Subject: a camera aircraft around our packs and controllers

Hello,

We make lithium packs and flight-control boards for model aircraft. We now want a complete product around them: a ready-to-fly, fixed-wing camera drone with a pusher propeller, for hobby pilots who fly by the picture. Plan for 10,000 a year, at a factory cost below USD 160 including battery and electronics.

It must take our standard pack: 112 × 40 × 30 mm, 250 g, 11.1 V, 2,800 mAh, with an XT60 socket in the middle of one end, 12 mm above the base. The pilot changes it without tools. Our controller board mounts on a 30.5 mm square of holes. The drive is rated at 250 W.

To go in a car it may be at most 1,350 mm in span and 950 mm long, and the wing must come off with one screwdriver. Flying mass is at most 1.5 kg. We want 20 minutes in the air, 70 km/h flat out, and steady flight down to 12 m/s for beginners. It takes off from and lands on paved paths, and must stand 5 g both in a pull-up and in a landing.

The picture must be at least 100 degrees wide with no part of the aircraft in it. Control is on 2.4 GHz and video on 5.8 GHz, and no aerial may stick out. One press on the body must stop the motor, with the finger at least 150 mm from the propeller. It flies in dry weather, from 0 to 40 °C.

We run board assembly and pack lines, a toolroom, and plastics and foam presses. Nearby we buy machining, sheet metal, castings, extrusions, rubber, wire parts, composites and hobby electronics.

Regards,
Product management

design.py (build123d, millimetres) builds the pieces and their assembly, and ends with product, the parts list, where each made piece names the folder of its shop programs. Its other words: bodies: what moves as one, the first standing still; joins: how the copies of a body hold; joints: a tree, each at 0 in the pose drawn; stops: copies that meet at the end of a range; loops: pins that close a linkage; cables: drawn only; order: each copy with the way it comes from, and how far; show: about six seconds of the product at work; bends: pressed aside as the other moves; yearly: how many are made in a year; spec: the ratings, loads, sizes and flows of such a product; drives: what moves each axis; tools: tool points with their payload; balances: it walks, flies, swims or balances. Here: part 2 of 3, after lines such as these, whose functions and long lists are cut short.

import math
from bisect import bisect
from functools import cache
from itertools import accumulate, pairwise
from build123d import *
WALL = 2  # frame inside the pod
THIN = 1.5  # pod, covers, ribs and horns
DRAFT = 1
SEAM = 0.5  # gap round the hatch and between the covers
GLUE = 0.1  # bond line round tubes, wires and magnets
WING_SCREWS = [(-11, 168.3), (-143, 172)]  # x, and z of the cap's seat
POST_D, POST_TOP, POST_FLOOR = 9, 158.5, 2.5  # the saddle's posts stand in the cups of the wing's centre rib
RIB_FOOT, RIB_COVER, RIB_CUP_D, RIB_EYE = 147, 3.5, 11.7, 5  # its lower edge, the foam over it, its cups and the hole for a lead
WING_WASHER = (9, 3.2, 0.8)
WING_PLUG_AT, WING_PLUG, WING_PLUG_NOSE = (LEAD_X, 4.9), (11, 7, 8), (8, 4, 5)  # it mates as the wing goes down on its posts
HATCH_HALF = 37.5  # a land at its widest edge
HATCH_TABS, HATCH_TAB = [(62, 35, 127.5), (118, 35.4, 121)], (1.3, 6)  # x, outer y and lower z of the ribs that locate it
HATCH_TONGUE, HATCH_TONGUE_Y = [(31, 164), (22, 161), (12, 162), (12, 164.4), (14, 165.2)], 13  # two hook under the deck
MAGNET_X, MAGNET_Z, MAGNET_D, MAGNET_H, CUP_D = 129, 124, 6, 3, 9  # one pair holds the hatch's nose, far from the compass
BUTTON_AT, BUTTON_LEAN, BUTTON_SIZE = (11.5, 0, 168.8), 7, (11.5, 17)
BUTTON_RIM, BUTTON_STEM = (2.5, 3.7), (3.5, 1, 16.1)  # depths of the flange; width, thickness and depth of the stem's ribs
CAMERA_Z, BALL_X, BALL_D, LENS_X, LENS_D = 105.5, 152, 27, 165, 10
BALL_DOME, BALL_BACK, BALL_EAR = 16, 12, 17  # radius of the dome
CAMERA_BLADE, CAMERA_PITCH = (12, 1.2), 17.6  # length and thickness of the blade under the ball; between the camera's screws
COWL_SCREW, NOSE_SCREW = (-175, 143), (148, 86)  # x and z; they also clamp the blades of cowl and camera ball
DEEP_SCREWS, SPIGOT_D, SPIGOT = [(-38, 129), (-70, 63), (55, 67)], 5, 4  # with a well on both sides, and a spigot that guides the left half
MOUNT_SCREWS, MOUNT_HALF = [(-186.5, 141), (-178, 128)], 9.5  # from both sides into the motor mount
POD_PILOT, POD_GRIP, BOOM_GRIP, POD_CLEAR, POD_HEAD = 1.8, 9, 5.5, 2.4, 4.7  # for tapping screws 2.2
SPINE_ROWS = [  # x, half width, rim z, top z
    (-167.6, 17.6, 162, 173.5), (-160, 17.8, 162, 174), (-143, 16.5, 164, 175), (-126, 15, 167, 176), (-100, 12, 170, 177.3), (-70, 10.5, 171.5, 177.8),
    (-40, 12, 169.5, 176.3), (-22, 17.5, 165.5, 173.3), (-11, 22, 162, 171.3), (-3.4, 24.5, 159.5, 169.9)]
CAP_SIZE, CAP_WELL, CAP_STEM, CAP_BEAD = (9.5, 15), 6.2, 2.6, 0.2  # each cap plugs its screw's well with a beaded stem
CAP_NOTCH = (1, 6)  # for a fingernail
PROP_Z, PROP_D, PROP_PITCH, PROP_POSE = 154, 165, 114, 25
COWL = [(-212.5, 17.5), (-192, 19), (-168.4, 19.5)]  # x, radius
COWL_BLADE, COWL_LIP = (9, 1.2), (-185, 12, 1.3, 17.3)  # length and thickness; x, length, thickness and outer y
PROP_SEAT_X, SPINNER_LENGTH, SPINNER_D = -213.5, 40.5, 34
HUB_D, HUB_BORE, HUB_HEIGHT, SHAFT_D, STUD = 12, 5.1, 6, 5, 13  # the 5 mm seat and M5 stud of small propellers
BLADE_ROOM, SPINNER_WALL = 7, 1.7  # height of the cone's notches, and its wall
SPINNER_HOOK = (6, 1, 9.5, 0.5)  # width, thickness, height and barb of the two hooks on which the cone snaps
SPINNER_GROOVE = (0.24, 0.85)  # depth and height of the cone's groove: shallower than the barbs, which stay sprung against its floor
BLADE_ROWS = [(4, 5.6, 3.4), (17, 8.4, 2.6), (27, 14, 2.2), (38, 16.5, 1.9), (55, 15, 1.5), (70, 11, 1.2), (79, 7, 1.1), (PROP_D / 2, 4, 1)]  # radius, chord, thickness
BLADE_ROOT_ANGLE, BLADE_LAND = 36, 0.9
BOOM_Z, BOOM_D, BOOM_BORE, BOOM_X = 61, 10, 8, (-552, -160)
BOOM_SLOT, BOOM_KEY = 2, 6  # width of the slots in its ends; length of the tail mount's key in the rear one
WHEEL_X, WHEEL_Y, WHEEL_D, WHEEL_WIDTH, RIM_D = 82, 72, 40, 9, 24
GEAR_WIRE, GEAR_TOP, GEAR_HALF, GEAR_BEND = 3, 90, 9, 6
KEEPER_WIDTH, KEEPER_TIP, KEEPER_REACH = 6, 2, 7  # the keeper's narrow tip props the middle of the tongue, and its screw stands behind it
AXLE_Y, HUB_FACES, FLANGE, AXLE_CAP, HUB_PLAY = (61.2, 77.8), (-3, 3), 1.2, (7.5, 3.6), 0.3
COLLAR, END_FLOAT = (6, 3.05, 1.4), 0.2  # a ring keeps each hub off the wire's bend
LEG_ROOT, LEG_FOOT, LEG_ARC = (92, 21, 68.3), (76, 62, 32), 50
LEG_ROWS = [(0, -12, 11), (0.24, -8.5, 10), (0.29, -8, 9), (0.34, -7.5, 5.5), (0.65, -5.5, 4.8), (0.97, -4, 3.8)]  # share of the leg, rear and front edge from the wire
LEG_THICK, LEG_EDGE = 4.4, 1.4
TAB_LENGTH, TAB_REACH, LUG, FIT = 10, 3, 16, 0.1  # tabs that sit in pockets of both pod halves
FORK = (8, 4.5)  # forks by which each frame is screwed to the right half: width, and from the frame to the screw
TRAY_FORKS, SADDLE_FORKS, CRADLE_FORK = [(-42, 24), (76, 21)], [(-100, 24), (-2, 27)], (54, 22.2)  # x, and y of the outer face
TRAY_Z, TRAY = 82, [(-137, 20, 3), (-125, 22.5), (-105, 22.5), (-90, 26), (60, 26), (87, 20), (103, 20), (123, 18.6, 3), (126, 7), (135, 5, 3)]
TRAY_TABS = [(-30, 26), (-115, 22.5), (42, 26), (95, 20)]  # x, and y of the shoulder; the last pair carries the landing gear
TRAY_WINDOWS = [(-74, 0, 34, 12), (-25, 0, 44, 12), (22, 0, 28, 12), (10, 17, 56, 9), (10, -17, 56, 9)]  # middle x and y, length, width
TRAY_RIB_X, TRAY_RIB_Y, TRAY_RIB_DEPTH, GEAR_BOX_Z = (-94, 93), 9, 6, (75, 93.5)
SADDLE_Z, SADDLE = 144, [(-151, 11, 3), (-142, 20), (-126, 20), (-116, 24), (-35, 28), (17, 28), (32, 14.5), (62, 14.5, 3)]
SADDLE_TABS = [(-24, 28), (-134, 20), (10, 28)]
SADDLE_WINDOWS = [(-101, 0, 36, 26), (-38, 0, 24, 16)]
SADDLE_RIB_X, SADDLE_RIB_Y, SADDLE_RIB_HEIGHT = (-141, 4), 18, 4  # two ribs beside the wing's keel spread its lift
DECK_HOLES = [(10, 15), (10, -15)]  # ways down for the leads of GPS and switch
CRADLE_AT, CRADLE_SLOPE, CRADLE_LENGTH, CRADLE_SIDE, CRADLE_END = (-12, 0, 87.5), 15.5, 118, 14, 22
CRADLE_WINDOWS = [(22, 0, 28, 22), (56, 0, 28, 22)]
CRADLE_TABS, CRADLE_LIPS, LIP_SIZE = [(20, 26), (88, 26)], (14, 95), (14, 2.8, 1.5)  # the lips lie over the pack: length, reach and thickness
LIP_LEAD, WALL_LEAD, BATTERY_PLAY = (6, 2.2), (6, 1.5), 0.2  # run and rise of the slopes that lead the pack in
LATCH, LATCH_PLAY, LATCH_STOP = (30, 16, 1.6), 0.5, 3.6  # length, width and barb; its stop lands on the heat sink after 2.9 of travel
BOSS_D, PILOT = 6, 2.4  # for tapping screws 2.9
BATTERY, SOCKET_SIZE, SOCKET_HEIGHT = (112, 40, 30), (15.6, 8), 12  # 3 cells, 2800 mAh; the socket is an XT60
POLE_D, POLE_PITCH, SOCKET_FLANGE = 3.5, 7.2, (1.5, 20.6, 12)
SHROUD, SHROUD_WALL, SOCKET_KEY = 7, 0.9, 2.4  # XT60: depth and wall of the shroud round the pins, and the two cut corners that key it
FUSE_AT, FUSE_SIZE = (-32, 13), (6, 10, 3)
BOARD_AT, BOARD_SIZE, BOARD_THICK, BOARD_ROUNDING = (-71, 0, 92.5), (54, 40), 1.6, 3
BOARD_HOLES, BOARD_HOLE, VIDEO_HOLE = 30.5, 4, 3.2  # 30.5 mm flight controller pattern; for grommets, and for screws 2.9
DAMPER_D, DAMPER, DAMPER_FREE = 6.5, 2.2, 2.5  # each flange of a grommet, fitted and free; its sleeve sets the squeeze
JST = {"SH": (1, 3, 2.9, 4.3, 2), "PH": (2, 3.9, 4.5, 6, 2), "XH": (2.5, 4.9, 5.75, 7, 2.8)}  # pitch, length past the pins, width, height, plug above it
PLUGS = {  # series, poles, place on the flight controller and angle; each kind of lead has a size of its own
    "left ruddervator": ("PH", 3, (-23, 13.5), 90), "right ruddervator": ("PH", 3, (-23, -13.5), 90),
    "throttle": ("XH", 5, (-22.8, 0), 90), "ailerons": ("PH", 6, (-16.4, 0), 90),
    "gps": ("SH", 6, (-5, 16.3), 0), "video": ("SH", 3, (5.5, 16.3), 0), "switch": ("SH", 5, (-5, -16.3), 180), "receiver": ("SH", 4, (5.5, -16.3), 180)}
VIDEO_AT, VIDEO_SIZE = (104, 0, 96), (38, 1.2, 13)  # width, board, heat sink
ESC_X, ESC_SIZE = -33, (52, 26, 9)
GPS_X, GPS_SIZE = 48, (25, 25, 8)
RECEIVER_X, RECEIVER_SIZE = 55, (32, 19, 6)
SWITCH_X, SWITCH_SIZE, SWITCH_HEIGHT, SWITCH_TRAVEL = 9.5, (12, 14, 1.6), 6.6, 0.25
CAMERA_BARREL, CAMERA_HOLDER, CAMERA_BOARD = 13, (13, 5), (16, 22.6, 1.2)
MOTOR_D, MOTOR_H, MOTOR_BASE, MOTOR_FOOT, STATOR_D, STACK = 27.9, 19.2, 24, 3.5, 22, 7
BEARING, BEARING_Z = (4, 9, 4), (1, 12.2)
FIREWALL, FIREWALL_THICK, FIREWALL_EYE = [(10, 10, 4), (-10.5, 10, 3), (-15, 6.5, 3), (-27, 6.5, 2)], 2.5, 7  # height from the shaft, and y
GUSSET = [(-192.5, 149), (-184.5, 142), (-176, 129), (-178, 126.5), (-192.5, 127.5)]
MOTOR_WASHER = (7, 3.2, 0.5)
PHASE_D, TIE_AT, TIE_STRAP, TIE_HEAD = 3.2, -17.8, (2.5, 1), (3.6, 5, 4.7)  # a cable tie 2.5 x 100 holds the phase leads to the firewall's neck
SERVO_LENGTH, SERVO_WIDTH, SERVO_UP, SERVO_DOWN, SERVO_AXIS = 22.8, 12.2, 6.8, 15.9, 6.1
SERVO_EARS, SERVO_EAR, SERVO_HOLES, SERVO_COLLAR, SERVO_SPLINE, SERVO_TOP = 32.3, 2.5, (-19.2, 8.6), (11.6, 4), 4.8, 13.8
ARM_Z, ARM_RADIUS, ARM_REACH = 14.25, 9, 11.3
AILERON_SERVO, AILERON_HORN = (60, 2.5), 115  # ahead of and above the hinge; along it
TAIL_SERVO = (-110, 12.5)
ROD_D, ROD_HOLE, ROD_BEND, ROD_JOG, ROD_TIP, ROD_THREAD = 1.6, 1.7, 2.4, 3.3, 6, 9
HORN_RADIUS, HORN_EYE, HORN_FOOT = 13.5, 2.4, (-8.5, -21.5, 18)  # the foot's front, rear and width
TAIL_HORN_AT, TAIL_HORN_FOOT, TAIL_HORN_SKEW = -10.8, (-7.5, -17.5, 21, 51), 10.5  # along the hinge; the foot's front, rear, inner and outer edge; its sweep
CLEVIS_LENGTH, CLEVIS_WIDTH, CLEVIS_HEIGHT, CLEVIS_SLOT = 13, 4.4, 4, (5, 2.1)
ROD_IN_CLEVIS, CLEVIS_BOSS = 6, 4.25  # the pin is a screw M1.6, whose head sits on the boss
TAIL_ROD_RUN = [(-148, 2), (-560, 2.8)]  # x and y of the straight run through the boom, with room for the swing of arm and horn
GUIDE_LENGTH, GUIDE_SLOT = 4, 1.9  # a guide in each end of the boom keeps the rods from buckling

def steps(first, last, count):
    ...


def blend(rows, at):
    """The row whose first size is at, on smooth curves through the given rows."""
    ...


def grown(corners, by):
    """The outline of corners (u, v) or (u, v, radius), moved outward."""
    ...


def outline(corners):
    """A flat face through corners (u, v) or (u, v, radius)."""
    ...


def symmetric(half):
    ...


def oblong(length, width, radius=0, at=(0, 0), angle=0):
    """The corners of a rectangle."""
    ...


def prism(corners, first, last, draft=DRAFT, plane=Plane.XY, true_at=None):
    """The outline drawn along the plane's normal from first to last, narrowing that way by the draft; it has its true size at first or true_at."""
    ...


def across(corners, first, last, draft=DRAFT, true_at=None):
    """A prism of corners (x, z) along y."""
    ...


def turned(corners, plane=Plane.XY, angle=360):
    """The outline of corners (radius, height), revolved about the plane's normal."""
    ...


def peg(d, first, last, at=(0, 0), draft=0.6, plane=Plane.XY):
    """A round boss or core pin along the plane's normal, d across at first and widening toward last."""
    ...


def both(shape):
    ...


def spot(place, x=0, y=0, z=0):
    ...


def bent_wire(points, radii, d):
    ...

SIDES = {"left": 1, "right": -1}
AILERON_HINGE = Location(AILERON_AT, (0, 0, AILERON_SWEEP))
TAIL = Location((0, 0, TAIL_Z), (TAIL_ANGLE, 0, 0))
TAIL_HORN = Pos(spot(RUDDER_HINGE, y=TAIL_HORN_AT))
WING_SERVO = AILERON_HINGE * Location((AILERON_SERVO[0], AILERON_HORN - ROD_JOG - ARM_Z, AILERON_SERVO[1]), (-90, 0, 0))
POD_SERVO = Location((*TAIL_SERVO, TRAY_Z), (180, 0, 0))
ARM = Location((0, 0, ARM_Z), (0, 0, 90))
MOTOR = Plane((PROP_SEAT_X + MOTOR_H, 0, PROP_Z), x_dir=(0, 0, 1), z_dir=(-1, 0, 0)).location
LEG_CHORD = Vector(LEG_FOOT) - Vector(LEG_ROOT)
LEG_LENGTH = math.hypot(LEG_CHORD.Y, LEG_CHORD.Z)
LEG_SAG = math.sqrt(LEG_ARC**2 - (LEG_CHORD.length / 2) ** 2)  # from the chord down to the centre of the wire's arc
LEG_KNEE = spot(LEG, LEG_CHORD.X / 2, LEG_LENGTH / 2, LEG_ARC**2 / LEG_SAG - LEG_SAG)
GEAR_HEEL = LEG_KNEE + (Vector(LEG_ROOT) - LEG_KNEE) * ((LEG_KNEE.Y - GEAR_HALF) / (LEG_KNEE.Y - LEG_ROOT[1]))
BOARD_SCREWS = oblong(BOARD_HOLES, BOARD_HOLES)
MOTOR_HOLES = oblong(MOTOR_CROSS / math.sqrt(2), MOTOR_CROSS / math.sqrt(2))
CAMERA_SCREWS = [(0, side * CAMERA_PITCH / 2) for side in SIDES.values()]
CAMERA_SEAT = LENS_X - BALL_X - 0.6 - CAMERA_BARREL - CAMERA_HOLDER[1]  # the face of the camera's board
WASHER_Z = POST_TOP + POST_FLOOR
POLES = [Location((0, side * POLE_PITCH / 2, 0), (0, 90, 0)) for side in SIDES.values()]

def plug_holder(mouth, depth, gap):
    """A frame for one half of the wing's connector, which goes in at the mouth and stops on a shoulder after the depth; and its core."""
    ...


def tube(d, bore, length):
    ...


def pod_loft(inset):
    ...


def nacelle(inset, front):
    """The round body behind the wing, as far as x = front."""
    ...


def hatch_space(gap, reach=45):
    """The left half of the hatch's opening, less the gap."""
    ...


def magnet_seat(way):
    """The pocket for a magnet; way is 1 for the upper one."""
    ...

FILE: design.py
def over_tongue():
    """The room for the deck above the hatch's left tongue."""
    (root, _), *_, (tip, low), (back, high) = HATCH_TONGUE
    return across([(tip - 1, low - 0.4), (back, high), (root, high), (root, 180), (tip - 1, 180)], HATCH_TONGUE_Y - THIN, HATCH_TONGUE_Y + THIN, 0) - hatch_space(SEAM)


def hatch_fittings():
    """The left half of the hatch's magnet cup, locating ribs and tongues."""
    cup = peg(CUP_D, MAGNET_Z, 175, (MAGNET_X, 0)) - magnet_seat(1) - peg(MAGNET_D - 1.5, 175, MAGNET_Z, (MAGNET_X, 0))
    ribs = [prism(oblong(*HATCH_TAB, at=(x, y - HATCH_TAB[1] / 2)), 170, z, 0.5, true_at=z) for x, y, z in HATCH_TABS]
    tongue = across([*HATCH_TONGUE, (HATCH_TONGUE[-1][0], 170)], 0, 30, 0) & prism(oblong(50, THIN, at=(BUTTON_AT[0], HATCH_TONGUE_Y)), 171, 155, 0.5)
    return [shape & pod_loft(THIN / 2) for shape in (cup, *ribs, tongue - over_tongue())]


@cache
def make_hatch():
    with BuildPart() as hatch:
        add(pod_loft(0))
        add(hatch_space(SEAM), mode=Mode.INTERSECT)
        add(pod_loft(THIN), mode=Mode.SUBTRACT)
        add(hatch_fittings())
        split(bisect_by=Plane.XZ.offset(-HATCH_HALF))
        mirror(about=Plane.XZ)
    return hatch.part


def make_button():
    """It is translucent, and the switch's lamp lights it."""
    with BuildPart() as button:
        add(prism(oblong(*BUTTON_SIZE, 3), -BUTTON_RIM[0], 0))
        add(prism(grown(oblong(*BUTTON_SIZE, 3), 1.2), -BUTTON_RIM[1], -BUTTON_RIM[0], 0))  # flange under the deck
        add(prism(grown(oblong(*BUTTON_SIZE, 3), -THIN), -BUTTON_RIM[1], -THIN), mode=Mode.SUBTRACT)
        add([prism(oblong(*BUTTON_STEM[:2], angle=angle), -1, -BUTTON_STEM[2], 0.6, true_at=-BUTTON_STEM[2]) for angle in (0, 90)])
    return button.part


def spine_section(x, inset):
    _, half, rim, top = blend(SPINE_ROWS, x)
    half, top, low = half - inset, top - inset, rim - bool(inset)
    shape = [(1, 0), (0.93, 0.42), (0.72, 0.75), (0.4, 0.94), (0, 1)]
    points = [(x, half * u, low + (top - low) * v) for u, v in (*shape, *[(-u, v) for u, v in shape[-2::-1]])]
    return Wire([Edge.make_spline(points, parameters=list(range(len(points)))), Edge.make_line(points[-1], points[0])])


@cache
def spine_loft(inset):
    rear, front = SPINE_ROWS[0][0] + inset, SPINE_ROWS[-1][0] - inset
    body = Solid.make_loft([spine_section(x, inset) for x in steps(SPINE_ROWS[0][0] - 1, SPINE_ROWS[-1][0] + 1, 28)])
    return body & prism(oblong(front - rear, 70, at=((front + rear) / 2, 0)), 150, 185, true_at=160)


def cap_space(x, seat, gap=0, draft=0.6):
    return prism(grown(oblong(*CAP_SIZE, 4, (x, 0)), gap), seat, 182, -draft)


def spine_wells():
    """The recess for each cap, and the well for its screw."""
    return [shape for x, seat in WING_SCREWS for shape in (cap_space(x, seat), peg(CAP_WELL - 0.1, WASHER_Z + WING_WASHER[2], 180, (x, 0)))]


@cache
def make_spine():
    """A cover; its bosses keep the washers in the centre rib."""
    bosses = [peg(POST_D, WASHER_Z + WING_WASHER[2], seat - 0.5, (x, 0)) for x, seat in WING_SCREWS]
    room = spine_loft(THIN).cut(*[cap_space(x, seat - THIN, THIN, DRAFT) for x, seat in WING_SCREWS])
    with BuildPart() as spine:
        add(spine_loft(0))
        add(room, mode=Mode.SUBTRACT)
        add(bosses)
        for well in spine_wells():
            add(well, mode=Mode.SUBTRACT)
    return spine.part


def screw_cap(x, seat):
    r, bore = CAP_WELL / 2, CAP_WELL / 2 - 1.3
    with BuildPart() as cap:
        add(Pos(-x, 0, -seat) * spine_loft(0))
        add(cap_space(0, 0, -SEAM / 2, 0), mode=Mode.INTERSECT)
        add(prism(oblong(2 * CAP_NOTCH[0], CAP_NOTCH[1], 0.8, ((SEAM - CAP_SIZE[0]) / 2, 0)), 6, 0, 3, true_at=0), mode=Mode.SUBTRACT)
        add(turned([(bore, 0), (r - 0.05, 0), (r - 0.05, -0.6), (r + CAP_BEAD, -CAP_STEM / 2), (r - 0.3, -CAP_STEM), (bore + 0.05, -CAP_STEM)]))
    return cap.part


def make_front_cap():
    return screw_cap(*WING_SCREWS[0])


def make_rear_cap():
    return screw_cap(*WING_SCREWS[1])


def cowl_fittings():
    """The blade that the pod's bosses clamp, and a lip inside each rim."""
    (x, z), (at, length, thick, y) = COWL_SCREW, COWL_LIP
    lips = [prism(oblong(length, thick, at=(at, y - thick / 2)), PROP_Z, PROP_Z - 2, 0), prism(oblong(length, 6, at=(at, y - thick + 3)), 175, PROP_Z, 0.6, true_at=PROP_Z)]
    blade = prism(oblong(*COWL_BLADE, at=(x, 0)), 175, z - 4.5, 0.5, true_at=z)
    return [shape & nacelle(THIN / 2, -160) for shape in (blade, *both(lips[0]), *both(lips[1]))]


@cache
def cowl_blank():
    with BuildPart() as cowl:
        add(nacelle(0, COWL[-1][0]))
        add(nacelle(THIN, -160), mode=Mode.SUBTRACT)
        split(bisect_by=Plane.XY.offset(PROP_Z))
        add(cowl_fittings())
    return cowl.part


def make_motor_cowl():
    with BuildPart() as cowl:
        add(cowl_blank())
        add(peg(POD_CLEAR, -2, 2, COWL_SCREW, 0, Plane.XZ), mode=Mode.SUBTRACT)
    return cowl.part


def camera_bosses():
    """Two bosses inside the ball, each tied to its wall, on which the camera's board is screwed level."""
    r = BALL_D / 2
    inside = turned([(0, CAMERA_SEAT), (r - 1, CAMERA_SEAT), (r - 1, 0), (r - 2.6, 5.4), (r - 5.6, 9.2), (r - 7.5, 10.5), (0, 10.5)])
    boss = peg(4, CAMERA_SEAT, 11, CAMERA_SCREWS[0]) + prism(oblong(1.2, 3, at=(0, r - 2)), 10, CAMERA_SEAT, 0.5, true_at=CAMERA_SEAT)
    return both((boss & inside) - peg(1.4, 4.5, CAMERA_SEAT - 1, CAMERA_SCREWS[0]))


def make_camera_ball():
    r, front, seat = BALL_D / 2, LENS_X - BALL_X - 0.3, LENS_D / 2 + FIT
    (length, thick), screw, below = CAMERA_BLADE, NOSE_SCREW[0] - BALL_X, CAMERA_Z - NOSE_SCREW[1]
    with BuildPart() as ball:
        with BuildSketch(Plane.XZ):
            with BuildLine():
                dome = RadiusArc((r, 0), (seat + 0.6, front), -BALL_DOME)
                pilot = Polyline(dome @ 1, (seat, front), (seat + 0.03, front - 2), (seat + 0.4, front - 2.5))
                inner = RadiusArc(pilot @ 1, (r - 1.8, 0), BALL_DOME - 1.8)
                Polyline(inner @ 1, (r - 1.65, -BALL_BACK), (r + 0.13, -BALL_BACK), dome @ 0)
            make_face()
        revolve(axis=Axis.Z)
        with BuildSketch(Plane.XY.offset(-BALL_BACK)):  # ears
            Rectangle(TAB_LENGTH + 3, 2 * BALL_EAR)
            Rectangle(TAB_LENGTH, 2 * (BALL_EAR + TAB_REACH))
            Circle(r - 1, mode=Mode.SUBTRACT)
        extrude(amount=WALL)
        add(camera_bosses())
        add(prism(oblong(below - r + 4.5, thick, at=(-(below + r + 2.5) / 2, 0)), -BALL_BACK, length - BALL_BACK, 0.5, true_at=screw))  # blade
        add(across(oblong(POD_CLEAR, 20, 1.15, (-below, screw + 10 - POD_CLEAR / 2)), -1, 1, 0), mode=Mode.SUBTRACT)
    return ball.part


# Propeller and spinner: z runs aft from the motor's propeller seat


def blade_chord(radius):
    """A point on the blade's chord, from -1 at the trailing edge to 1 at the leading edge."""
    chord = blend(BLADE_ROWS, radius)[1]
    angle = min(math.atan(PROP_PITCH / (2 * math.pi * radius)), math.radians(BLADE_ROOT_ANGLE))
    return lambda u, lift=0: (radius, u * chord / 2 * math.cos(angle), THIN + BLADE_ROOM / 2 - u * chord / 2 * math.sin(angle) + lift)


def blade_section(radius):
    thick, on_chord = blend(BLADE_ROWS, radius)[2], blade_chord(radius)
    swell = [(-1, 0), (-0.4, 0.7), (0.3, 1), (0.75, 0.65), (1, 0)]
    back, face = ([on_chord(u, way * (BLADE_LAND / 2 + share * (thick - BLADE_LAND) * v)) for u, v in swell] for way, share in ((-1, 0.8), (1, 0.2)))
    curve = lambda points: Edge.make_spline(points, parameters=[u for u, _ in swell])
    return Wire([curve(back), Edge.make_line(back[-1], face[-1]), curve(face), Edge.make_line(face[0], back[0])])


@cache
def make_propeller():
    blade = Solid.make_loft([blade_section(r) for r in steps(BLADE_ROWS[0][0], PROP_D / 2, 18)])
    with BuildPart() as propeller:
        add(peg(HUB_D, THIN + HUB_HEIGHT, THIN))
        with PolarLocations(0, 2):
            add(blade)
        add(peg(HUB_BORE, THIN + HUB_HEIGHT, THIN, draft=0), mode=Mode.SUBTRACT)
    return propeller.part


def spinner_radius(z):
    return SPINNER_D / 2 * (1 - (z / SPINNER_LENGTH) ** 1.6)


def blade_notches():
    return [prism(oblong(10, 8.6, at=(way * 15, 0)), THIN, THIN + BLADE_ROOM + 0.3, 1, true_at=THIN + BLADE_ROOM) for way in (1, -1)]


def spinner_catch():
    """The radius and height at which the hooks catch in the cone's groove."""
    return spinner_radius(SPINNER_HOOK[2]) - SPINNER_WALL, SPINNER_HOOK[2]


def hook_windows():
    """The cores that form the undersides of the barbs, through the spinner's base."""
    (width, _, _, barb), (r, z) = SPINNER_HOOK, spinner_catch()
    core = turned([(r - 0.25, 0), (r + 1.7, 0), (r + 1.2, z + barb), (r + barb, z + barb), (r - 0.1, z - 0.1)])
    return core & prism(oblong(width + 0.4, 2 * SPINNER_D), 0, z + barb, true_at=z + barb)


def make_spinner_base():
    """Its lip centres the cone, and its hooks hold it, the harder the faster they turn."""
    (width, thick, _, barb), (r, z) = SPINNER_HOOK, spinner_catch()
    lip, bore = spinner_radius(THIN) - SPINNER_WALL - FIT, SHAFT_D / 2 + 0.05
    hooks = turned([(r - thick - 0.4, THIN), (r + barb - 0.02, THIN), (r + barb - 0.02, z + barb + 0.1), (r - 0.6, z + 1.8), (r - thick - 0.2, z + 1.8)])
    with BuildPart() as base:
        add(turned([(bore, 0), (spinner_radius(0), 0), (spinner_radius(THIN), THIN), (lip, THIN), (lip - 0.4, 2 * THIN), (lip - 1.3, 2 * THIN), (lip - 1.4, THIN), (bore, THIN)]))
        add([prism(oblong(SPINNER_D, 8.6, angle=angle), 2 * THIN, THIN, 3, true_at=THIN) for angle in (0, 90)], mode=Mode.SUBTRACT)  # room for blades and hooks
        add(hooks & prism(oblong(width, 2 * SPINNER_D), THIN, z + 2))
        add(hook_windows(), mode=Mode.SUBTRACT)
    return base.part


def spinner_cone(inset):
    with BuildPart() as cone:
        with BuildSketch(Plane.XZ):
            with BuildLine():
                skin = Spline(*[(spinner_radius(z) - inset, z) for z in steps(THIN, SPINNER_LENGTH - 1 - 1.8 * inset, 7)])
                Polyline(skin @ 1, (0, (skin @ 1).Y), (0, THIN), skin @ 0)
            make_face()
        revolve(axis=Axis.Z)
    return cone.part


def make_spinner():
    """A cover over the propeller's lock nut. Its glass-filled nylon keeps the notched skirt from spreading off the hooks at speed."""
    (depth, height), (r, z) = SPINNER_GROOVE, spinner_catch()
    with BuildPart() as spinner:
        add(spinner_cone(0))
        add(spinner_cone(SPINNER_WALL), mode=Mode.SUBTRACT)
        add(turned([(r - 1, z - 1), (r + depth - 0.02, z + depth - 0.02), (r + depth, z + height), (r - 1.2, z + 3)]), mode=Mode.SUBTRACT)  # groove
        add(blade_notches(), mode=Mode.SUBTRACT)
    return spinner.part


# Landing gear


def leg_section(share):
    _, rear, front = blend(LEG_ROWS, share)
    low = math.sqrt(LEG_ARC**2 - ((share - 0.5) * LEG_CHORD.length) ** 2) - LEG_SAG - GEAR_WIRE / 2
    at = lambda x, z: (share * LEG_CHORD.X + x, share * LEG_LENGTH, low + z)
    top = [at(rear, LEG_EDGE), at(rear * 0.55, LEG_THICK * 0.85), at(0, LEG_THICK), at(front * 0.55, LEG_THICK * 0.85), at(front, LEG_EDGE)]
    under = [top[-1], at(front + 0.1, 0), at(rear - 0.1, 0), top[0]]
    return Wire([Edge.make_spline(top, parameters=[0, 1, 2, 3, 4]), *Wire.make_polygon(under, close=False).edges()])


def leg_groove():
    """The wire's bed in the fairing's underside."""
    r, along = GEAR_WIRE / 2 + GLUE, Vector(LEG_CHORD.X, LEG_LENGTH, 0)
    axis = Plane(along / 2 - Vector(0, 0, LEG_SAG), x_dir=(0, 0, -1), z_dir=along.cross(Vector(0, 0, 1)))
    return turned([(LEG_ARC - 5, -r - 0.1), (LEG_ARC + r, -r, r - 0.03), (LEG_ARC + r, r, r - 0.03), (LEG_ARC - 5, r + 0.1)], axis)


@cache
def make_left_leg_fairing():
    with BuildPart() as fairing:
        add(Solid.make_loft([leg_section(share) for share in steps(0, LEG_ROWS[-1][0], 30)]))
        add(leg_groove(), mode=Mode.SUBTRACT)
    return fairing.part


def make_right_leg_fairing():
    return mirror(make_left_leg_fairing(), Plane.XZ)


def gear_wire_path():
    foot = Vector(LEG_FOOT)
    left = [Vector(WHEEL_X, AXLE_Y[1], WHEEL_D / 2), Vector(WHEEL_X, AXLE_Y[0], WHEEL_D / 2), foot + (foot - LEG_KNEE).normalized() * 4.5,
            LEG_KNEE, GEAR_HEEL, Vector(GEAR_HEEL.X, GEAR_HALF, GEAR_TOP)]
    radii = [0, GEAR_BEND, GEAR_BEND, LEG_ARC, GEAR_BEND, GEAR_BEND]
    return [*left, *[Vector(p.X, -p.Y, p.Z) for p in left[::-1]]], [*radii, *radii[::-1]]


def make_gear_wire():
    return bent_wire(*gear_wire_path(), GEAR_WIRE)


def make_gear_keeper():
    """It props the wire's tongue in the tray's slot, so that one screw frees the landing gear."""
    thick, height = GEAR_WIRE - 0.2, GEAR_TOP - GEAR_WIRE / 2 - GEAR_BOX_Z[0]
    taper = [(-KEEPER_WIDTH / 2, 0), (KEEPER_WIDTH / 2, 0), (KEEPER_TIP / 2, height), (-KEEPER_TIP / 2, height)]
    with BuildPart() as keeper:
        with BuildSketch():
            with Locations((-KEEPER_REACH, 0)):
                Circle(KEEPER_WIDTH / 2)
            with Locations(((thick / 2 - KEEPER_REACH) / 2, 0)):
                Rectangle(KEEPER_REACH + thick / 2, KEEPER_WIDTH)
            with Locations((-KEEPER_REACH, 0)):
                Circle(POD_CLEAR / 2, mode=Mode.SUBTRACT)
        extrude(amount=-WALL)
        add(prism(oblong(thick, KEEPER_WIDTH), 0, height) & prism(taper, -thick, thick, 0, Plane.YZ))
    return keeper.part


def make_hub():
    (inner, outer), bore, rim, half = HUB_FACES, (GEAR_WIRE + HUB_PLAY) / 2, RIM_D / 2, WHEEL_WIDTH / 2 - 0.2
    seat = rim - FLANGE
    with BuildPart() as hub:
        add(turned([(bore, inner), (bore + THIN, inner), (bore + THIN + 0.1, outer - THIN), (seat - THIN - 0.1, outer - THIN),
                    (seat - THIN, -half), (seat - 0.1, -half), (seat, half - FLANGE), (rim, half - FLANGE),
                    (rim, half), (rim - THIN, half), (rim - THIN - 1, outer), (bore, outer)]))
    return hub.part


def make_tyre():
    half, seat = WHEEL_WIDTH / 2, RIM_D / 2 - FLANGE
    with BuildPart() as tyre:
        add(turned([(seat, -half, 0.6), (WHEEL_D / 2, -half, half - 0.2), (WHEEL_D / 2, half, half - 0.2), (RIM_D / 2 + 0.05, half, 0.6),
                    (RIM_D / 2, half - 0.2 - FLANGE), (seat, half - 0.2 - FLANGE), (seat - 0.1, 0)]))
    return tyre.part


def make_axle_cap():
    (d, height), grip, depth = AXLE_CAP, GEAR_WIRE / 2 - 0.02, AXLE_Y[1] - WHEEL_Y - HUB_FACES[1] - END_FLOAT
    with BuildPart() as cap:
        add(turned([(grip, 0), (d / 2, 0), (d / 2, height, 1.8), (0, height), (0, depth), (grip, depth)]))
    return cap.part


# Frame inside the pod


def deck(half_outline, tabs, windows, z):
    """A flat plate with a tab on each side at each place, and windows that save weight and pass air."""
    with BuildPart() as plate:
        with BuildSketch(Plane.XY.offset(z)):
            add(outline(symmetric(half_outline)))
            for x, y in tabs:
                with Locations((x, 0)):
                    RectangleRounded(TAB_LENGTH, 2 * (y + TAB_REACH), 1)
            for x, y, length, width in windows:
                with Locations((x, y)):
                    RectangleRounded(length, width, 3, mode=Mode.SUBTRACT)
        extrude(amount=WALL)
    return plate.part


def frame_ribs(face, rear, front, y, height):
    return both(prism(oblong(front - rear, 1.3, at=((front + rear) / 2, y)), face, face + height))


def fork(x, y, face, way):
    """A fork that stands on a frame's face at its right edge, upward (way 1) or downward."""
    width, screw = FORK[0], face + way * FORK[1]
    slot = across(oblong(POD_CLEAR, 10, 1.15, (x, screw + way * (5 - POD_CLEAR / 2))), -y - 1, WALL + 1 - y, 0)
    return prism(oblong(width, WALL, at=(x, WALL / 2 - y)), face, screw + way * 2.5, 0.5, true_at=screw) - slot


def magnet_post():
    """A hollow post with a magnet's seat at its top, and the core that hollows it from below."""
    return peg(CUP_D, MAGNET_Z, TRAY_Z + 1, (MAGNET_X, 0)) - magnet_seat(-1), peg(MAGNET_D - 0.4, MAGNET_Z - MAGNET_H - THIN, TRAY_Z - 1, (MAGNET_X, 0))


def tray_cores():
    """What is sunk into the tray from below: the slot whose ends hold the gear wire's tongue against rocking, and the hollows of the posts."""
    slot = prism(oblong(GEAR_WIRE + FIT, 2 * GEAR_HALF + GEAR_WIRE, at=(GEAR_HEEL.X, 0)), GEAR_BOX_Z[0] - 1, GEAR_TOP + GEAR_WIRE / 2, 0.5, true_at=GEAR_TOP)
    return [slot, magnet_post()[1], *[peg(BOSS_D - 2.6, VIDEO_AT[2] - 11.2, TRAY_Z - 1, (VIDEO_AT[0] + x, y)) for x, y in BOARD_SCREWS]]


@cache
def make_tray():
    top, servos = TRAY_Z + WALL, [(TAIL_SERVO[0], side * TAIL_SERVO[1]) for side in SIDES.values()]
    gear_box = oblong(GEAR_WIRE + 3.8, 2 * GEAR_HALF + GEAR_WIRE + 4.2, 1, (GEAR_HEEL.X, 0))
    seats = [(BOARD_AT[0], BOARD_AT[2] - DAMPER, POD_PILOT), (VIDEO_AT[0], VIDEO_AT[2], PILOT)]
    keeper_screw = (GEAR_HEEL.X - KEEPER_REACH, 0)
    with BuildPart() as tray:
        add(deck(TRAY, TRAY_TABS, TRAY_WINDOWS, TRAY_Z))
        add(frame_ribs(TRAY_Z, *TRAY_RIB_X, TRAY_RIB_Y, -TRAY_RIB_DEPTH))
        add([prism(gear_box, TRAY_Z, GEAR_BOX_Z[0], 0.5), prism(gear_box, top, GEAR_BOX_Z[1], 0.5), magnet_post()[0]])
        add([fork(x, y, top, 1) for x, y in TRAY_FORKS])
        add([peg(BOSS_D, z, top, (at + x, y)) for at, z, _ in seats for x, y in BOARD_SCREWS])
        add([peg(4.2, top + 4, top, (x + hole, y)) for x, y in servos for hole in SERVO_HOLES])
        add(peg(POD_PILOT + 3.4, GEAR_BOX_Z[0], TRAY_Z, keeper_screw))
        add(prism(oblong(KEEPER_REACH - GEAR_WIRE, 1.3, at=(GEAR_HEEL.X - KEEPER_REACH / 2 - 0.5, 0)), TRAY_Z, GEAR_BOX_Z[0]))  # ties that boss to the gear's box
        add(peg(POD_PILOT, GEAR_BOX_Z[0], top, keeper_screw), mode=Mode.SUBTRACT)
        add(tray_cores(), mode=Mode.SUBTRACT)
        add([peg(pilot - 0.1, z - 9.6, z + 1, (at + x, y)) for at, z, pilot in seats for x, y in BOARD_SCREWS], mode=Mode.SUBTRACT)
        add([prism(oblong(SERVO_LENGTH + 0.5, SERVO_WIDTH + 0.5, at=(x + SERVO_AXIS - SERVO_LENGTH / 2, y)), top + 5, TRAY_Z, true_at=TRAY_Z) for x, y in servos],
            mode=Mode.SUBTRACT)  # 9 g servos
        add([peg(1.6, TRAY_Z, top + 4, (x + hole, y)) for x, y in servos for hole in SERVO_HOLES], mode=Mode.SUBTRACT)
    return tray.part


def saddle_cores():
    return [peg(POST_D - 3.4, POST_TOP - 8, SADDLE_Z - 1, (x, 0)) for x, _ in WING_SCREWS]


def socket_holder():
    """The frame under the saddle for the wing's socket, and its core."""
    return plug_holder(SADDLE_Z + WALL, RIB_FOOT - 0.2 - WING_PLUG[2] - SADDLE_Z - WALL, 1)


@cache
def make_saddle():
    with BuildPart() as saddle:
        add(deck(SADDLE, SADDLE_TABS, SADDLE_WINDOWS, SADDLE_Z))
        add(frame_ribs(SADDLE_Z + WALL, *SADDLE_RIB_X, SADDLE_RIB_Y, SADDLE_RIB_HEIGHT))
        add([peg(POST_D, POST_TOP, SADDLE_Z + 1, (x, 0)) for x, _ in WING_SCREWS])
        add([socket_holder()[0], *[fork(x, y, SADDLE_Z, -1) for x, y in SADDLE_FORKS]])
        add([socket_holder()[1], *saddle_cores()], mode=Mode.SUBTRACT)
        with Locations(*[(x, 0, POST_TOP) for x, _ in WING_SCREWS]):  # for inserts M3
            Hole(1.96, 6.5)
        with BuildSketch(Plane.XY.offset(SADDLE_Z)):
            with Locations(*DECK_HOLES):
                Circle(4)
        extrude(amount=WALL, mode=Mode.SUBTRACT)
    return saddle.part


def lip_line(x, up=0, longer=0):
    """The underside of a lip, seen from the side."""
    half, (run, rise), z = LIP_SIZE[0] / 2, LIP_LEAD, BATTERY[2] + BATTERY_PLAY + up
    return [(x - half - longer, z), (x + half - run, z), (x + half + longer, z + rise * (run + longer) / run)]


def lip_windows():
    """The cores that form the undersides of the cradle's lips, through its floor."""
    (length, reach, _), inside = LIP_SIZE, BATTERY[1] / 2 + BATTERY_PLAY
    core = lambda x: prism(oblong(length + 1, reach + 0.8, at=(x, inside - reach / 2 - 0.1)), -WALL - 1, 40, 0.5, true_at=BATTERY[2])
    return [shape for x in CRADLE_LIPS for shape in both(core(x) & across([*lip_line(x, 0, 2), (x + length, -9), (x - length, -9)], 0, 30, 0))]


def cradle_side():
    """The left wall, which flares at the front and rises to its two lips."""
    (length, reach, thick), (run, flare), inside, end = LIP_SIZE, WALL_LEAD, BATTERY[1] / 2 + BATTERY_PLAY, CRADLE_LENGTH - 6
    face = [(-WALL, inside), (end - run, inside), (end, inside + flare)]
    wall = prism([*face, *[(x, y + WALL) for x, y in face[::-1]]], 0, 40, 0.5)
    ears = [corner for x in CRADLE_LIPS for corner in ((x - length / 2 - 5, CRADLE_SIDE), *lip_line(x, thick), (x + length / 2 + 3, CRADLE_SIDE))]
    profile = across([(-WALL, CRADLE_SIDE), *ears, (end, CRADLE_SIDE), (end, 0), (-WALL, 0)], 0, 30, 0)
    return [wall & profile, *[across([*lip_line(x), *lip_line(x, thick)[::-1]], inside - reach, inside + 1, 0) for x in CRADLE_LIPS]]


def keyed_outline(grow=0):
    """The XT60's section (y, z), with its two cut corners on the right."""
    half, high = SOCKET_SIZE[0] / 2, SOCKET_SIZE[1] / 2
    return grown(symmetric([(half, high), (SOCKET_KEY - half, high), (-half, high - SOCKET_KEY)]), grow)


def socket_slot():
    """The socket's seat in the cradle's end wall, which takes it only the right way round."""
    *_, side, corner, foot = [(y, z + SOCKET_HEIGHT) for y, z in keyed_outline(GLUE)]
    return prism([side, corner, foot, (foot[0] + 0.2, CRADLE_END + 1), (side[0] - 0.2, CRADLE_END + 1)], -WALL - 1, 1, 0, Plane.YZ)

def socket_keepers():
    """Two hooks behind the cradle's end wall, which take the push of the battery on the socket's flange."""
    (thick, width, _), neck = SOCKET_FLANGE, SOCKET_SIZE[0] / 2 + 0.2
    back, side = -WALL - thick - 0.2, width / 2 + 0.2
    hook = [(-1, side), (back, side), (back, neck), (back - WALL, neck), (back - WALL, side + WALL), (-1, side + WALL)]
    return both(prism(hook, WALL, CRADLE_END - WALL, 0.6))


def latch_stop():
    return prism(oblong(THIN, LATCH[1] - 2, at=(CRADLE_LENGTH - THIN, 0)), -WALL, -WALL - LATCH_STOP)


@cache
def make_cradle():
    outside, (latch, width, barb), catch = BATTERY[1] / 2 + BATTERY_PLAY + WALL, LATCH, BATTERY[0] + LATCH_PLAY
    lugs = [corner for x, y in CRADLE_TABS for corner in ((x - LUG, outside), (x - LUG / 2, y), (x + LUG / 2, y), (x + LUG, outside))]
    edge = [(-WALL, outside), *lugs[:-1], (CRADLE_LENGTH, outside + WALL_LEAD[1], 4)]
    with BuildPart() as cradle:
        add(deck(edge, CRADLE_TABS, CRADLE_WINDOWS, -WALL))
        add([half for shape in cradle_side() for half in both(shape)])
        add(prism(oblong(WALL, 2 * outside, at=(-WALL / 2, 0)), 0, CRADLE_END, 0.5))
        add([*lip_windows(), socket_slot()], mode=Mode.SUBTRACT)
        add([*socket_keepers(), fork(*CRADLE_FORK, -WALL, -1)])
        with BuildSketch(Plane.XY.offset(-WALL)):  # slits that free the latch
            with Locations(*[(CRADLE_LENGTH - latch / 2, way * (width + THIN) / 2) for way in (1, -1)]):
                Rectangle(latch, THIN)
        extrude(amount=WALL, mode=Mode.SUBTRACT)
        add(across([(catch, 0), (CRADLE_LENGTH - 0.5, 0), (catch + 1, barb), (catch, barb)], -width / 2, width / 2, 0))
        add(latch_stop())
        add(prism(oblong(1.3, 2 * outside - WALL, at=(CRADLE_LENGTH - latch - 2, 0)), -WALL, -WALL - 6.5))  # rib across the latch's root
    return cradle.part


def firewall_holes():
    """For the shaft's end and the motor's screws."""
    return [MOTOR * peg(d, 1, -FIREWALL_THICK - 0.1, at, 0) for d, at in ((FIREWALL_EYE, (0, 0)), *[(3.2, at) for at in MOTOR_HOLES])]


def make_motor_mount():
    """A firewall with a gusset, a shelf and two cross bosses. Its glass-filled nylon keeps the motor's heat from the pod."""
    front, r, (x, z) = MOTOR.position.X + FIREWALL_THICK, SPIGOT_D / 2, MOUNT_SCREWS[0]
    boss = [(POD_PILOT / 2 - 0.08, 0), (r + 0.1, 0), (r, MOUNT_HALF - 0.5), (r - 0.5, MOUNT_HALF), (POD_PILOT / 2, MOUNT_HALF)]
    with BuildPart() as mount:
        add(MOTOR * prism(symmetric(FIREWALL), 0, -2 * FIREWALL_THICK, 0))
        add(across(oblong(10, 80, at=(front - 5, PROP_Z)), 0, 20, 0.5, true_at=MOTOR_HOLES[2][1]), mode=Mode.INTERSECT)
        add(across(GUSSET, 0, WALL / 2, 0))
        add(across(oblong(x - front, WALL, at=((x + front) / 2 - 1, z)), 0, MOUNT_HALF - 2, 0.5))
        add([turned(boss, Plane((x, 0, z), z_dir=(0, 1, 0))) for x, z in MOUNT_SCREWS])
        add([peg(POD_PILOT - 0.16, 0, -MOUNT_HALF, at, 0.5, Plane.XZ) for at in MOUNT_SCREWS], mode=Mode.SUBTRACT)
        add(across(oblong(2, TIE_STRAP[0] + 0.8, at=(front + 1, PROP_Z + TIE_AT)), 2, 0, 0), mode=Mode.SUBTRACT)  # for the cable tie
        mirror(about=Plane.XZ)
        add(firewall_holes(), mode=Mode.SUBTRACT)
    return mount.part


# Linkages


def make_aileron_horn():
    front, rear, width = HORN_FOOT
    with BuildPart() as horn:
        with BuildSketch(Plane.XZ):
            with Locations((0, -HORN_RADIUS)):
                Circle(HORN_EYE)
            with Locations((front - 1, -THIN), (rear + 1, -THIN)):
                Circle(0.5)
            make_hull()
            with Locations((0, -HORN_RADIUS)):
                Circle(ROD_HOLE / 2, mode=Mode.SUBTRACT)
        extrude(amount=THIN / 2, both=True)
        add(both(across(oblong(front - rear, THIN, at=((front + rear) / 2, -THIN / 2)), 0, width / 2, 0.6)))  # foot
    return horn.part


def tail_horn_section():
    """The cranked horn seen from ahead: the eye, the arm and the foot."""
    _, _, inner, outer = TAIL_HORN_FOOT
    return [(-0.7, -HORN_RADIUS - 4), (0.7, -HORN_RADIUS - 4), (0.85, -9.4), (inner, -WALL), (outer, -WALL), (outer, 0), (inner - 0.5, 0), (-0.85, -7.7)]


def tail_horn_blank():
    front, rear, inner, outer = TAIL_HORN_FOOT
    eye = [(HORN_EYE + 1, 1), (HORN_EYE, -HORN_RADIUS - HORN_EYE, HORN_EYE - 0.1), (-HORN_EYE, -HORN_RADIUS - HORN_EYE, HORN_EYE - 0.1), (-HORN_EYE - 1, 1)]
    plan = [(HORN_EYE + 1, -2), (HORN_EYE + 1, 1), (front, inner), (front - TAIL_HORN_SKEW, outer), (rear - TAIL_HORN_SKEW, outer), (rear, inner),
            (-HORN_EYE - 1, 1), (-HORN_EYE - 1, -2)]
    with BuildPart() as horn:
        add(prism(tail_horn_section(), -35, 8, 0, Plane.YZ))
        add(prism(plan, -20, 1, 0), mode=Mode.INTERSECT)
        add(across(oblong(20, 12, at=(0, -15.4)), -2, 0.9, 0) - across(eye, -2, 0.9, 0), mode=Mode.SUBTRACT)
    return horn.part


def make_left_tail_horn():
    with BuildPart() as horn:
        add(tail_horn_blank())
        add(peg(ROD_HOLE, -2, 2, (0, -HORN_RADIUS), 0, Plane.XZ), mode=Mode.SUBTRACT)
    return horn.part


def make_right_tail_horn():
    return mirror(make_left_tail_horn(), Plane.XZ)


def clevis_blank():
    """x runs along the rod from the pin, y along the pin."""
    (depth, slot), half = CLEVIS_SLOT, CLEVIS_HEIGHT / 2
    profile = lambda length, radius: [(-2.4, -half, half - 0.1), (length, -half, radius), (length, half, radius), (-2.4, half, half - 0.1)]
    with BuildPart() as blank:
        add(across(profile(CLEVIS_LENGTH, 0.4), -CLEVIS_WIDTH / 2, CLEVIS_WIDTH / 2, 0))
        add(across(profile(2.4, half - 0.1), 0, CLEVIS_BOSS, 0))
        Box(2 * depth, slot, CLEVIS_HEIGHT, mode=Mode.SUBTRACT)
    return blank.part


def make_clevis():
    with BuildPart() as clevis:
        add(clevis_blank())
        with Locations(Plane.YZ.offset(CLEVIS_LENGTH)):
            Hole(ROD_D / 2, CLEVIS_LENGTH)  # tapped M1.6 for the rod
        Cylinder(ROD_D / 2, 2 * CLEVIS_BOSS, rotation=(90, 0, 0), mode=Mode.SUBTRACT)  # and for the pin
    return clevis.part


def make_rod_guide():
    slot = oblong(4, GUIDE_SLOT, at=(TAIL_ROD_RUN[0][1] - GUIDE_SLOT / 2 + 2, 0), radius=GUIDE_SLOT / 2 - 0.05)
    with BuildPart() as guide:
        add(peg(BOOM_BORE - 3 * GLUE, GUIDE_LENGTH, 0))
        add(prism(oblong(BOOM_D - 0.4, BOOM_SLOT - 0.15), 0, GUIDE_LENGTH, 0.5))  # ears
        with PolarLocations(0, 2, 90):
            add(prism(slot, GUIDE_LENGTH, 0, 0.6, true_at=0), mode=Mode.SUBTRACT)
    return guide.part


def z_bend():
    """The rod's end in the servo arm: z runs along the arm's hole, and the rod leaves toward -x."""
    return [Vector(ROD_TIP, 0, -ROD_JOG), Vector(0, 0, -ROD_JOG), Vector(0, 0, ROD_JOG)]


AILERON_EYE = spot(AILERON_HINGE, 0, AILERON_HORN, -HORN_RADIUS)
AILERON_ARM_EYE = spot(WING_SERVO * ARM, ARM_RADIUS)
AILERON_REACH = spot(WING_SERVO * ARM, ARM_RADIUS, 0, ROD_JOG) - AILERON_EYE
AILERON_ROD = Plane(AILERON_ARM_EYE, x_dir=AILERON_REACH, z_dir=Plane(WING_SERVO).z_dir).location
AILERON_CLEVIS = Plane(AILERON_EYE, x_dir=AILERON_REACH, z_dir=AILERON_REACH.cross(Plane(WING_SERVO).z_dir)).location
TAIL_CLEVIS = TAIL * TAIL_HORN * Pos(0, 0, -HORN_RADIUS)
TAIL_ROD = Location(spot(POD_SERVO * ARM, ARM_RADIUS), (180, 0, 0))


def aileron_rod_path():
    return [*z_bend(), Vector(CLEVIS_LENGTH - ROD_IN_CLEVIS - AILERON_REACH.length, 0, ROD_JOG)], [0, ROD_BEND, ROD_BEND, 0]


def tail_rod_path(side):
    run = [*[Vector(x, y, BOOM_Z) for x, y in TAIL_ROD_RUN], spot(TAIL_CLEVIS, CLEVIS_LENGTH + 6), spot(TAIL_CLEVIS, CLEVIS_LENGTH - ROD_IN_CLEVIS)]
    points = [*z_bend(), Vector(-12, 0, ROD_JOG), *[spot(TAIL_ROD.inverse(), *point) for point in run]]
    return [Vector(p.X, side * p.Y, p.Z) for p in points], [0, ROD_BEND, ROD_BEND, *[2 * ROD_BEND] * 4, 0]


def make_aileron_rod():
    return bent_wire(*aileron_rod_path(), ROD_D)


def make_left_tail_rod():
    return bent_wire(*tail_rod_path(1), ROD_D)


def make_right_tail_rod():
    return bent_wire(*tail_rod_path(-1), ROD_D)


def make_flight_controller():
    with BuildPart() as board:
        with BuildSketch():
            RectangleRounded(*BOARD_SIZE, BOARD_ROUNDING)
            with Locations(*BOARD_SCREWS):
                Circle(BOARD_HOLE / 2, mode=Mode.SUBTRACT)
        extrude(amount=BOARD_THICK)
    return board.part


# Bought units

ON_BASE = (Align.CENTER, Align.CENTER, Align.MIN)


def make_servo_case():
    middle, (collar, rise) = SERVO_AXIS - SERVO_LENGTH / 2, SERVO_COLLAR
    with BuildPart() as case:
        with Locations((middle, 0, -SERVO_DOWN)):
            Box(SERVO_LENGTH, SERVO_WIDTH, SERVO_UP + SERVO_DOWN, align=ON_BASE)
        fillet(case.edges().filter_by(Axis.Z), 0.6)
        with BuildSketch():
            with Locations((middle, 0)):
                RectangleRounded(SERVO_EARS, SERVO_WIDTH, 1)
            with Locations(*[(x, 0) for x in SERVO_HOLES]):
                Circle(1, mode=Mode.SUBTRACT)
        extrude(amount=SERVO_EAR)
        with BuildSketch(Plane.XY.offset(SERVO_UP)):  # covers over the last two gears
            Circle(collar / 2)
            with Locations((-collar / 2 - 0.8, 0)):
                Circle(2.8)
        extrude(amount=rise)
        with Locations((0, 0, SERVO_UP + rise)):
            Hole(SERVO_SPLINE / 2 + 0.05, 2)
    return case.part


def make_servo_output():
    with BuildPart() as output:
        with Locations((0, 0, SERVO_TOP - 5)):
            Cylinder(SERVO_SPLINE / 2, 5, align=ON_BASE)
        with Locations((0, 0, SERVO_TOP)):
            Hole(1, 4)  # for the arm's screw M2
    return output.part


def make_servo_arm():
    with BuildPart() as arm:
        with BuildSketch():
            Circle(SERVO_SPLINE / 2 + 0.4)
            with Locations((ARM_RADIUS, 0)):
                Circle(ARM_REACH - ARM_RADIUS)
            make_hull()
            with Locations((ARM_RADIUS, 0)):
                Circle(ROD_HOLE / 2, mode=Mode.SUBTRACT)
        extrude(amount=THIN / 2, both=True)
        Cylinder(SERVO_SPLINE / 2, THIN, mode=Mode.SUBTRACT)
        add(turned([(SERVO_SPLINE / 2, -3), (3.6, -3), (3.6, THIN / 2), (1.8, THIN / 2), (1.8, 1.8, 0.5), (0, 1.8),
                    (0, SERVO_TOP - ARM_Z), (SERVO_SPLINE / 2, SERVO_TOP - ARM_Z)]))  # hub and screw
    return arm.part


def make_motor_base():
    bore, outside, width = BEARING
    with BuildPart() as base:
        with BuildSketch():
            Circle(MOTOR_BASE / 2)
            with PolarLocations(MOTOR_BASE / 2, 4):
                Circle(4, mode=Mode.SUBTRACT)
            with Locations(*MOTOR_HOLES):
                Circle(1.5, mode=Mode.SUBTRACT)
        extrude(amount=MOTOR_FOOT)
        Cylinder(outside / 2 + 1, BEARING_Z[1] + width, align=ON_BASE)
        Cylinder(outside / 2 - 0.8, MOTOR_H, align=ON_BASE, mode=Mode.SUBTRACT)
        with Locations((0, 0, BEARING_Z[0] - 1), (0, 0, BEARING_Z[0]), (0, 0, BEARING_Z[1])):
            Cylinder(outside / 2, width, align=ON_BASE, mode=Mode.SUBTRACT)
    return base.part


def make_motor_windings():
    with BuildPart() as stator:
        with Locations((0, 0, (MOTOR_FOOT + MOTOR_H - 2.6) / 2)):
            Cylinder(STATOR_D / 2, STACK)
            Cylinder(STATOR_D / 2 - 1, STACK + 5)  # the coils stand out at both ends
            Cylinder(BEARING[1] / 2 + 1, MOTOR_H, mode=Mode.SUBTRACT)
            with PolarLocations(STATOR_D * 0.44, 12):
                Box(STATOR_D * 0.26, 0.9, MOTOR_H, mode=Mode.SUBTRACT)
    return stator.part


def make_motor_bell():
    shaft, can, gap, lid = BEARING[0] / 2, MOTOR_D / 2, STATOR_D / 2 + 0.25, MOTOR_H - 2.5
    with BuildPart() as bell:
        add(turned([(0, 0.2), (shaft + 0.8, 0.2), (shaft + 0.8, BEARING_Z[0]), (shaft, BEARING_Z[0]), (shaft, lid - 0.5), (shaft + 0.8, lid - 0.5),
                    (shaft + 0.8, lid), (gap, lid), (gap, MOTOR_FOOT + 0.5), (can, MOTOR_FOOT + 0.5),
                    (can, MOTOR_H - 1, 0.6), (5.5, MOTOR_H - 1), (5.5, MOTOR_H), (SHAFT_D / 2, MOTOR_H),
                    (SHAFT_D / 2, MOTOR_H + STUD - 0.5), (SHAFT_D / 2 - 0.5, MOTOR_H + STUD), (0, MOTOR_H + STUD)]))
        with BuildSketch(Plane.XY.offset(lid)):  # air windows
            with PolarLocations(8.5, 6, 30):
                RectangleRounded(4.5, 4.8, 0.9)
        extrude(amount=1.5, mode=Mode.SUBTRACT)
        with Locations((0, 0, MOTOR_H)):  # the propeller's seat is knurled
            with PolarLocations(4.6, 12):
                Box(2.6, 0.5, 0.5, mode=Mode.SUBTRACT)
    return bell.part


def make_bearing_inner_ring():
    return tube(BEARING[0] + 1.6, BEARING[0], BEARING[2])


def make_bearing_outer_ring():
    return tube(BEARING[1], BEARING[0] + 1.7, BEARING[2])


def make_battery():
    length, width, height = BATTERY
    with BuildPart() as battery:
        with Locations((length / 2, 0, 0)):
            Box(length, width, height, align=ON_BASE)
        fillet(battery.edges().filter_by(Axis.X).group_by(Axis.Z)[-1], 1.5)
        add(Pos(0, 0, SOCKET_HEIGHT) * prism(keyed_outline(0.15), 0, SHROUD + 0.2, 0, Plane.YZ), mode=Mode.SUBTRACT)
        add(Pos(0, 0, SOCKET_HEIGHT) * prism(keyed_outline(-SHROUD_WALL - 0.15), SHROUD + 0.2, 0.2, 0.5, Plane.YZ))  # nose of the XT60 socket
        with Locations((0, 0, SOCKET_HEIGHT)):
            with Locations(*POLES):
                Cylinder(POLE_D / 2, 2 * SHROUD, mode=Mode.SUBTRACT)
        with Locations((length - 5, 0, height)):  # finger grip
            Box(6, 20, 5, mode=Mode.SUBTRACT)
    return battery.part


def make_battery_socket():
    with BuildPart() as socket:
        add(prism(keyed_outline(), -8, SHROUD, 0, Plane.YZ))
        add(prism(keyed_outline(-SHROUD_WALL), 0, SHROUD, 0, Plane.YZ), mode=Mode.SUBTRACT)
        with Locations((-WALL - SOCKET_FLANGE[0] / 2, 0, 0)):
            Box(*SOCKET_FLANGE)
        with Locations(*POLES):
            Cylinder(POLE_D / 2, 20, mode=Mode.SUBTRACT)
    return socket.part


def make_socket_pin():
    with BuildPart() as pin:
        add(turned([(0, -11), (POLE_D / 2, -11), (POLE_D / 2, SHROUD - 0.5, 0.8), (0, SHROUD - 0.5)]))
    return pin.part


def make_wing_plug():
    (length, width, _), depth = WING_PLUG_NOSE, WING_PLUG_NOSE[2]
    with BuildPart() as plug:
        Box(*WING_PLUG, align=ON_BASE)
        add(prism(cut_corner(length, width), 0, -depth, 2))
    return plug.part


def make_wing_socket():
    length, width, depth = WING_PLUG_NOSE
    with BuildPart() as socket:
        with Locations((0, 0, -WING_PLUG[2])):
            Box(*WING_PLUG, align=ON_BASE)
        add(prism(grown(cut_corner(length, width), 0.25), 0, -depth, 0), mode=Mode.SUBTRACT)
        add(prism(grown(cut_corner(length, width), 0.9), 0, -1, 35), mode=Mode.SUBTRACT)  # funnel
    return socket.part


def cut_corner(length, width):
    """The section of a plug that fits only one way round."""
    *corners, (x, y) = oblong(length, width)
    return [*corners, (x + width / 3, y), (x, y - width / 3)]


def jst_outline(name, inset=0):
    series, poles, *_ = PLUGS[name]
    pitch, ends, width, *_ = JST[series]
    return pitch * (poles - 1) + ends - 2 * inset, width - 2 * inset


def jst_socket(name):
    height = JST[PLUGS[name][0]][3]
    with BuildPart() as socket:
        Box(*jst_outline(name), height, align=ON_BASE)
        add(prism(cut_corner(*jst_outline(name, 0.5)), 1.5, height, 0), mode=Mode.SUBTRACT)
    return socket.part


def jst_plug(name):
    *_, height, grip = JST[PLUGS[name][0]]
    with BuildPart() as plug:
        add(prism(cut_corner(*jst_outline(name, 0.48)), 1.5, height + grip - 0.8, 0))
        with Locations((0, 0, height + grip - 0.8)):
            Box(*jst_outline(name, 0.15), 0.8, align=ON_BASE)
    return plug.part


def make_tail_socket():
    return jst_socket("left ruddervator")


def make_tail_plug():
    return jst_plug("left ruddervator")


def make_throttle_socket():
    return jst_socket("throttle")


def make_throttle_plug():
    return jst_plug("throttle")


def make_aileron_socket():
    return jst_socket("ailerons")


def make_aileron_plug():
    return jst_plug("ailerons")


def make_gps_socket():
    return jst_socket("gps")


def make_gps_plug():
    return jst_plug("gps")


def make_video_socket():
    return jst_socket("video")


def make_video_plug():
    return jst_plug("video")


def make_switch_socket():
    return jst_socket("switch")


def make_switch_plug():
    return jst_plug("switch")


def make_receiver_socket():
    return jst_socket("receiver")


def make_receiver_plug():
    return jst_plug("receiver")


def module(size, radius):
    with BuildPart() as case:
        Box(*size, align=ON_BASE)
        fillet(case.edges().filter_by(Axis.Z), radius)
    return case.part


def make_speed_controller():
    return module(ESC_SIZE, 3)


def make_fuse():
    return module(FUSE_SIZE, 1)


def make_cable_tie():
    """x runs from the firewall's rear face toward the phase leads, y across it."""
    (width, thick), half, front = TIE_STRAP, FIREWALL[-1][1], -FIREWALL_THICK - 0.05
    bundle = symmetric([(front, half), (PHASE_D, half, PHASE_D)][::-1])
    with BuildPart() as tie:
        with BuildSketch():
            add(outline(bundle))
            offset(amount=thick)
            add(outline(bundle), mode=Mode.SUBTRACT)
        extrude(amount=width / 2, both=True)
        with Locations((front - TIE_HEAD[0] / 2, half - TIE_HEAD[1] / 2, -0.5)):
            Box(*TIE_HEAD)
    return tie.part


def make_gps():
    return module(GPS_SIZE, 2)


def make_receiver():
    return module(RECEIVER_SIZE, 1)


def make_video_unit():
    width, thick, height = VIDEO_SIZE
    with BuildPart() as unit:
        with BuildSketch():
            RectangleRounded(width, width, 3)
            with Locations(*BOARD_SCREWS):
                Circle(VIDEO_HOLE / 2, mode=Mode.SUBTRACT)
        extrude(amount=thick)
        with Locations((-2, 0, thick)):  # shield and heat sink
            Box(30, 22, 5, align=ON_BASE)
            with GridLocations(1, 3.5, 1, 7):
                Box(30, 1, height, align=ON_BASE)
        with Locations((16, 0, thick)):  # upright card socket, under the hatch
            Box(2, 14, 15, align=ON_BASE)
    return unit.part


def make_camera():
    (holder, height), (width, across_corners, thick) = CAMERA_HOLDER, CAMERA_BOARD
    with BuildPart() as camera:
        with BuildSketch(Plane.XY.offset(CAMERA_SEAT)):
            Circle(across_corners / 2)
            Rectangle(width, across_corners, mode=Mode.INTERSECT)
            with Locations(*CAMERA_SCREWS):
                Circle(1.05, mode=Mode.SUBTRACT)
        extrude(amount=-thick)
        with Locations((0, 0, CAMERA_SEAT)):
            Box(holder, holder, height, align=ON_BASE)
            Cylinder(LENS_D / 2, height + CAMERA_BARREL, align=ON_BASE)
    return camera.part


def make_lens():
    front = LENS_X - BALL_X
    with BuildPart() as lens:
        add(turned([(0, front - 0.6), (LENS_D / 2, front - 0.6), (LENS_D / 2, front - 0.3), (1.5, front + 0.1, 20), (0, front + 0.1)]))
    return lens.part


def make_switch_board():
    with BuildPart() as switch:
        Box(*SWITCH_SIZE, align=ON_BASE)
        Box(6, 6, SWITCH_HEIGHT - 1.5, align=ON_BASE)
        with Locations((0, 0, SWITCH_HEIGHT - 1.5)):
            Hole(1.8, 2.5 + SWITCH_TRAVEL)
    return switch.part


def make_switch_plunger():
    with BuildPart() as plunger:
        with Locations((0, 0, SWITCH_HEIGHT - 4)):
            Cylinder(1.75, 4, align=ON_BASE)
    return plunger.part


def screw(d, length, head, height, point):
    """A pan head screw with a cross recess."""
    with BuildPart() as part:
        add(turned([(0, -length), (d / 2 - point[0], -length), (d / 2, point[1] - length), (d / 2, 0), (head / 2, 0), (head / 2, height, height * 0.55), (0, height)]))
        with Locations((0, 0, height)):
            Box(head * 0.5, head * 0.12, height, mode=Mode.SUBTRACT)
            Box(head * 0.12, head * 0.5, height, mode=Mode.SUBTRACT)
    return part.part


def make_pod_screw():
    return screw(2.2, 9.5, 4.2, 1.8, (0.9, 1.8))


def make_short_screw():
    return screw(2.2, 6.5, 4.2, 1.8, (0.9, 1.8))


def make_damper_screw():
    return screw(2.2, 13, 4.2, 1.8, (0.9, 1.8))


def make_small_screw():
    return screw(2, 6, 3.8, 1.66, (0.8, 1.6))


def make_servo_screw():
    return screw(2, 8, 3.8, 1.66, (0.8, 1.6))


def make_board_screw():
    return screw(2.9, 9.5, 5.5, 2.4, (1.15, 2.3))


def make_wing_screw():
    return screw(3, 8, 5.6, 2.4, (0.35, 0.35))


def make_motor_screw():
    return screw(3, 6, 5.6, 2.4, (0.35, 0.35))


def make_wing_insert():
    with BuildPart() as insert:
        add(turned([(1.5, 0), (2, 0), (2, -5), (1.5, -5)]))
    return insert.part


def make_wing_washer():
    return tube(*WING_WASHER)


def make_motor_washer():
    return tube(*MOTOR_WASHER)


def make_axle_collar():
    return tube(*COLLAR)
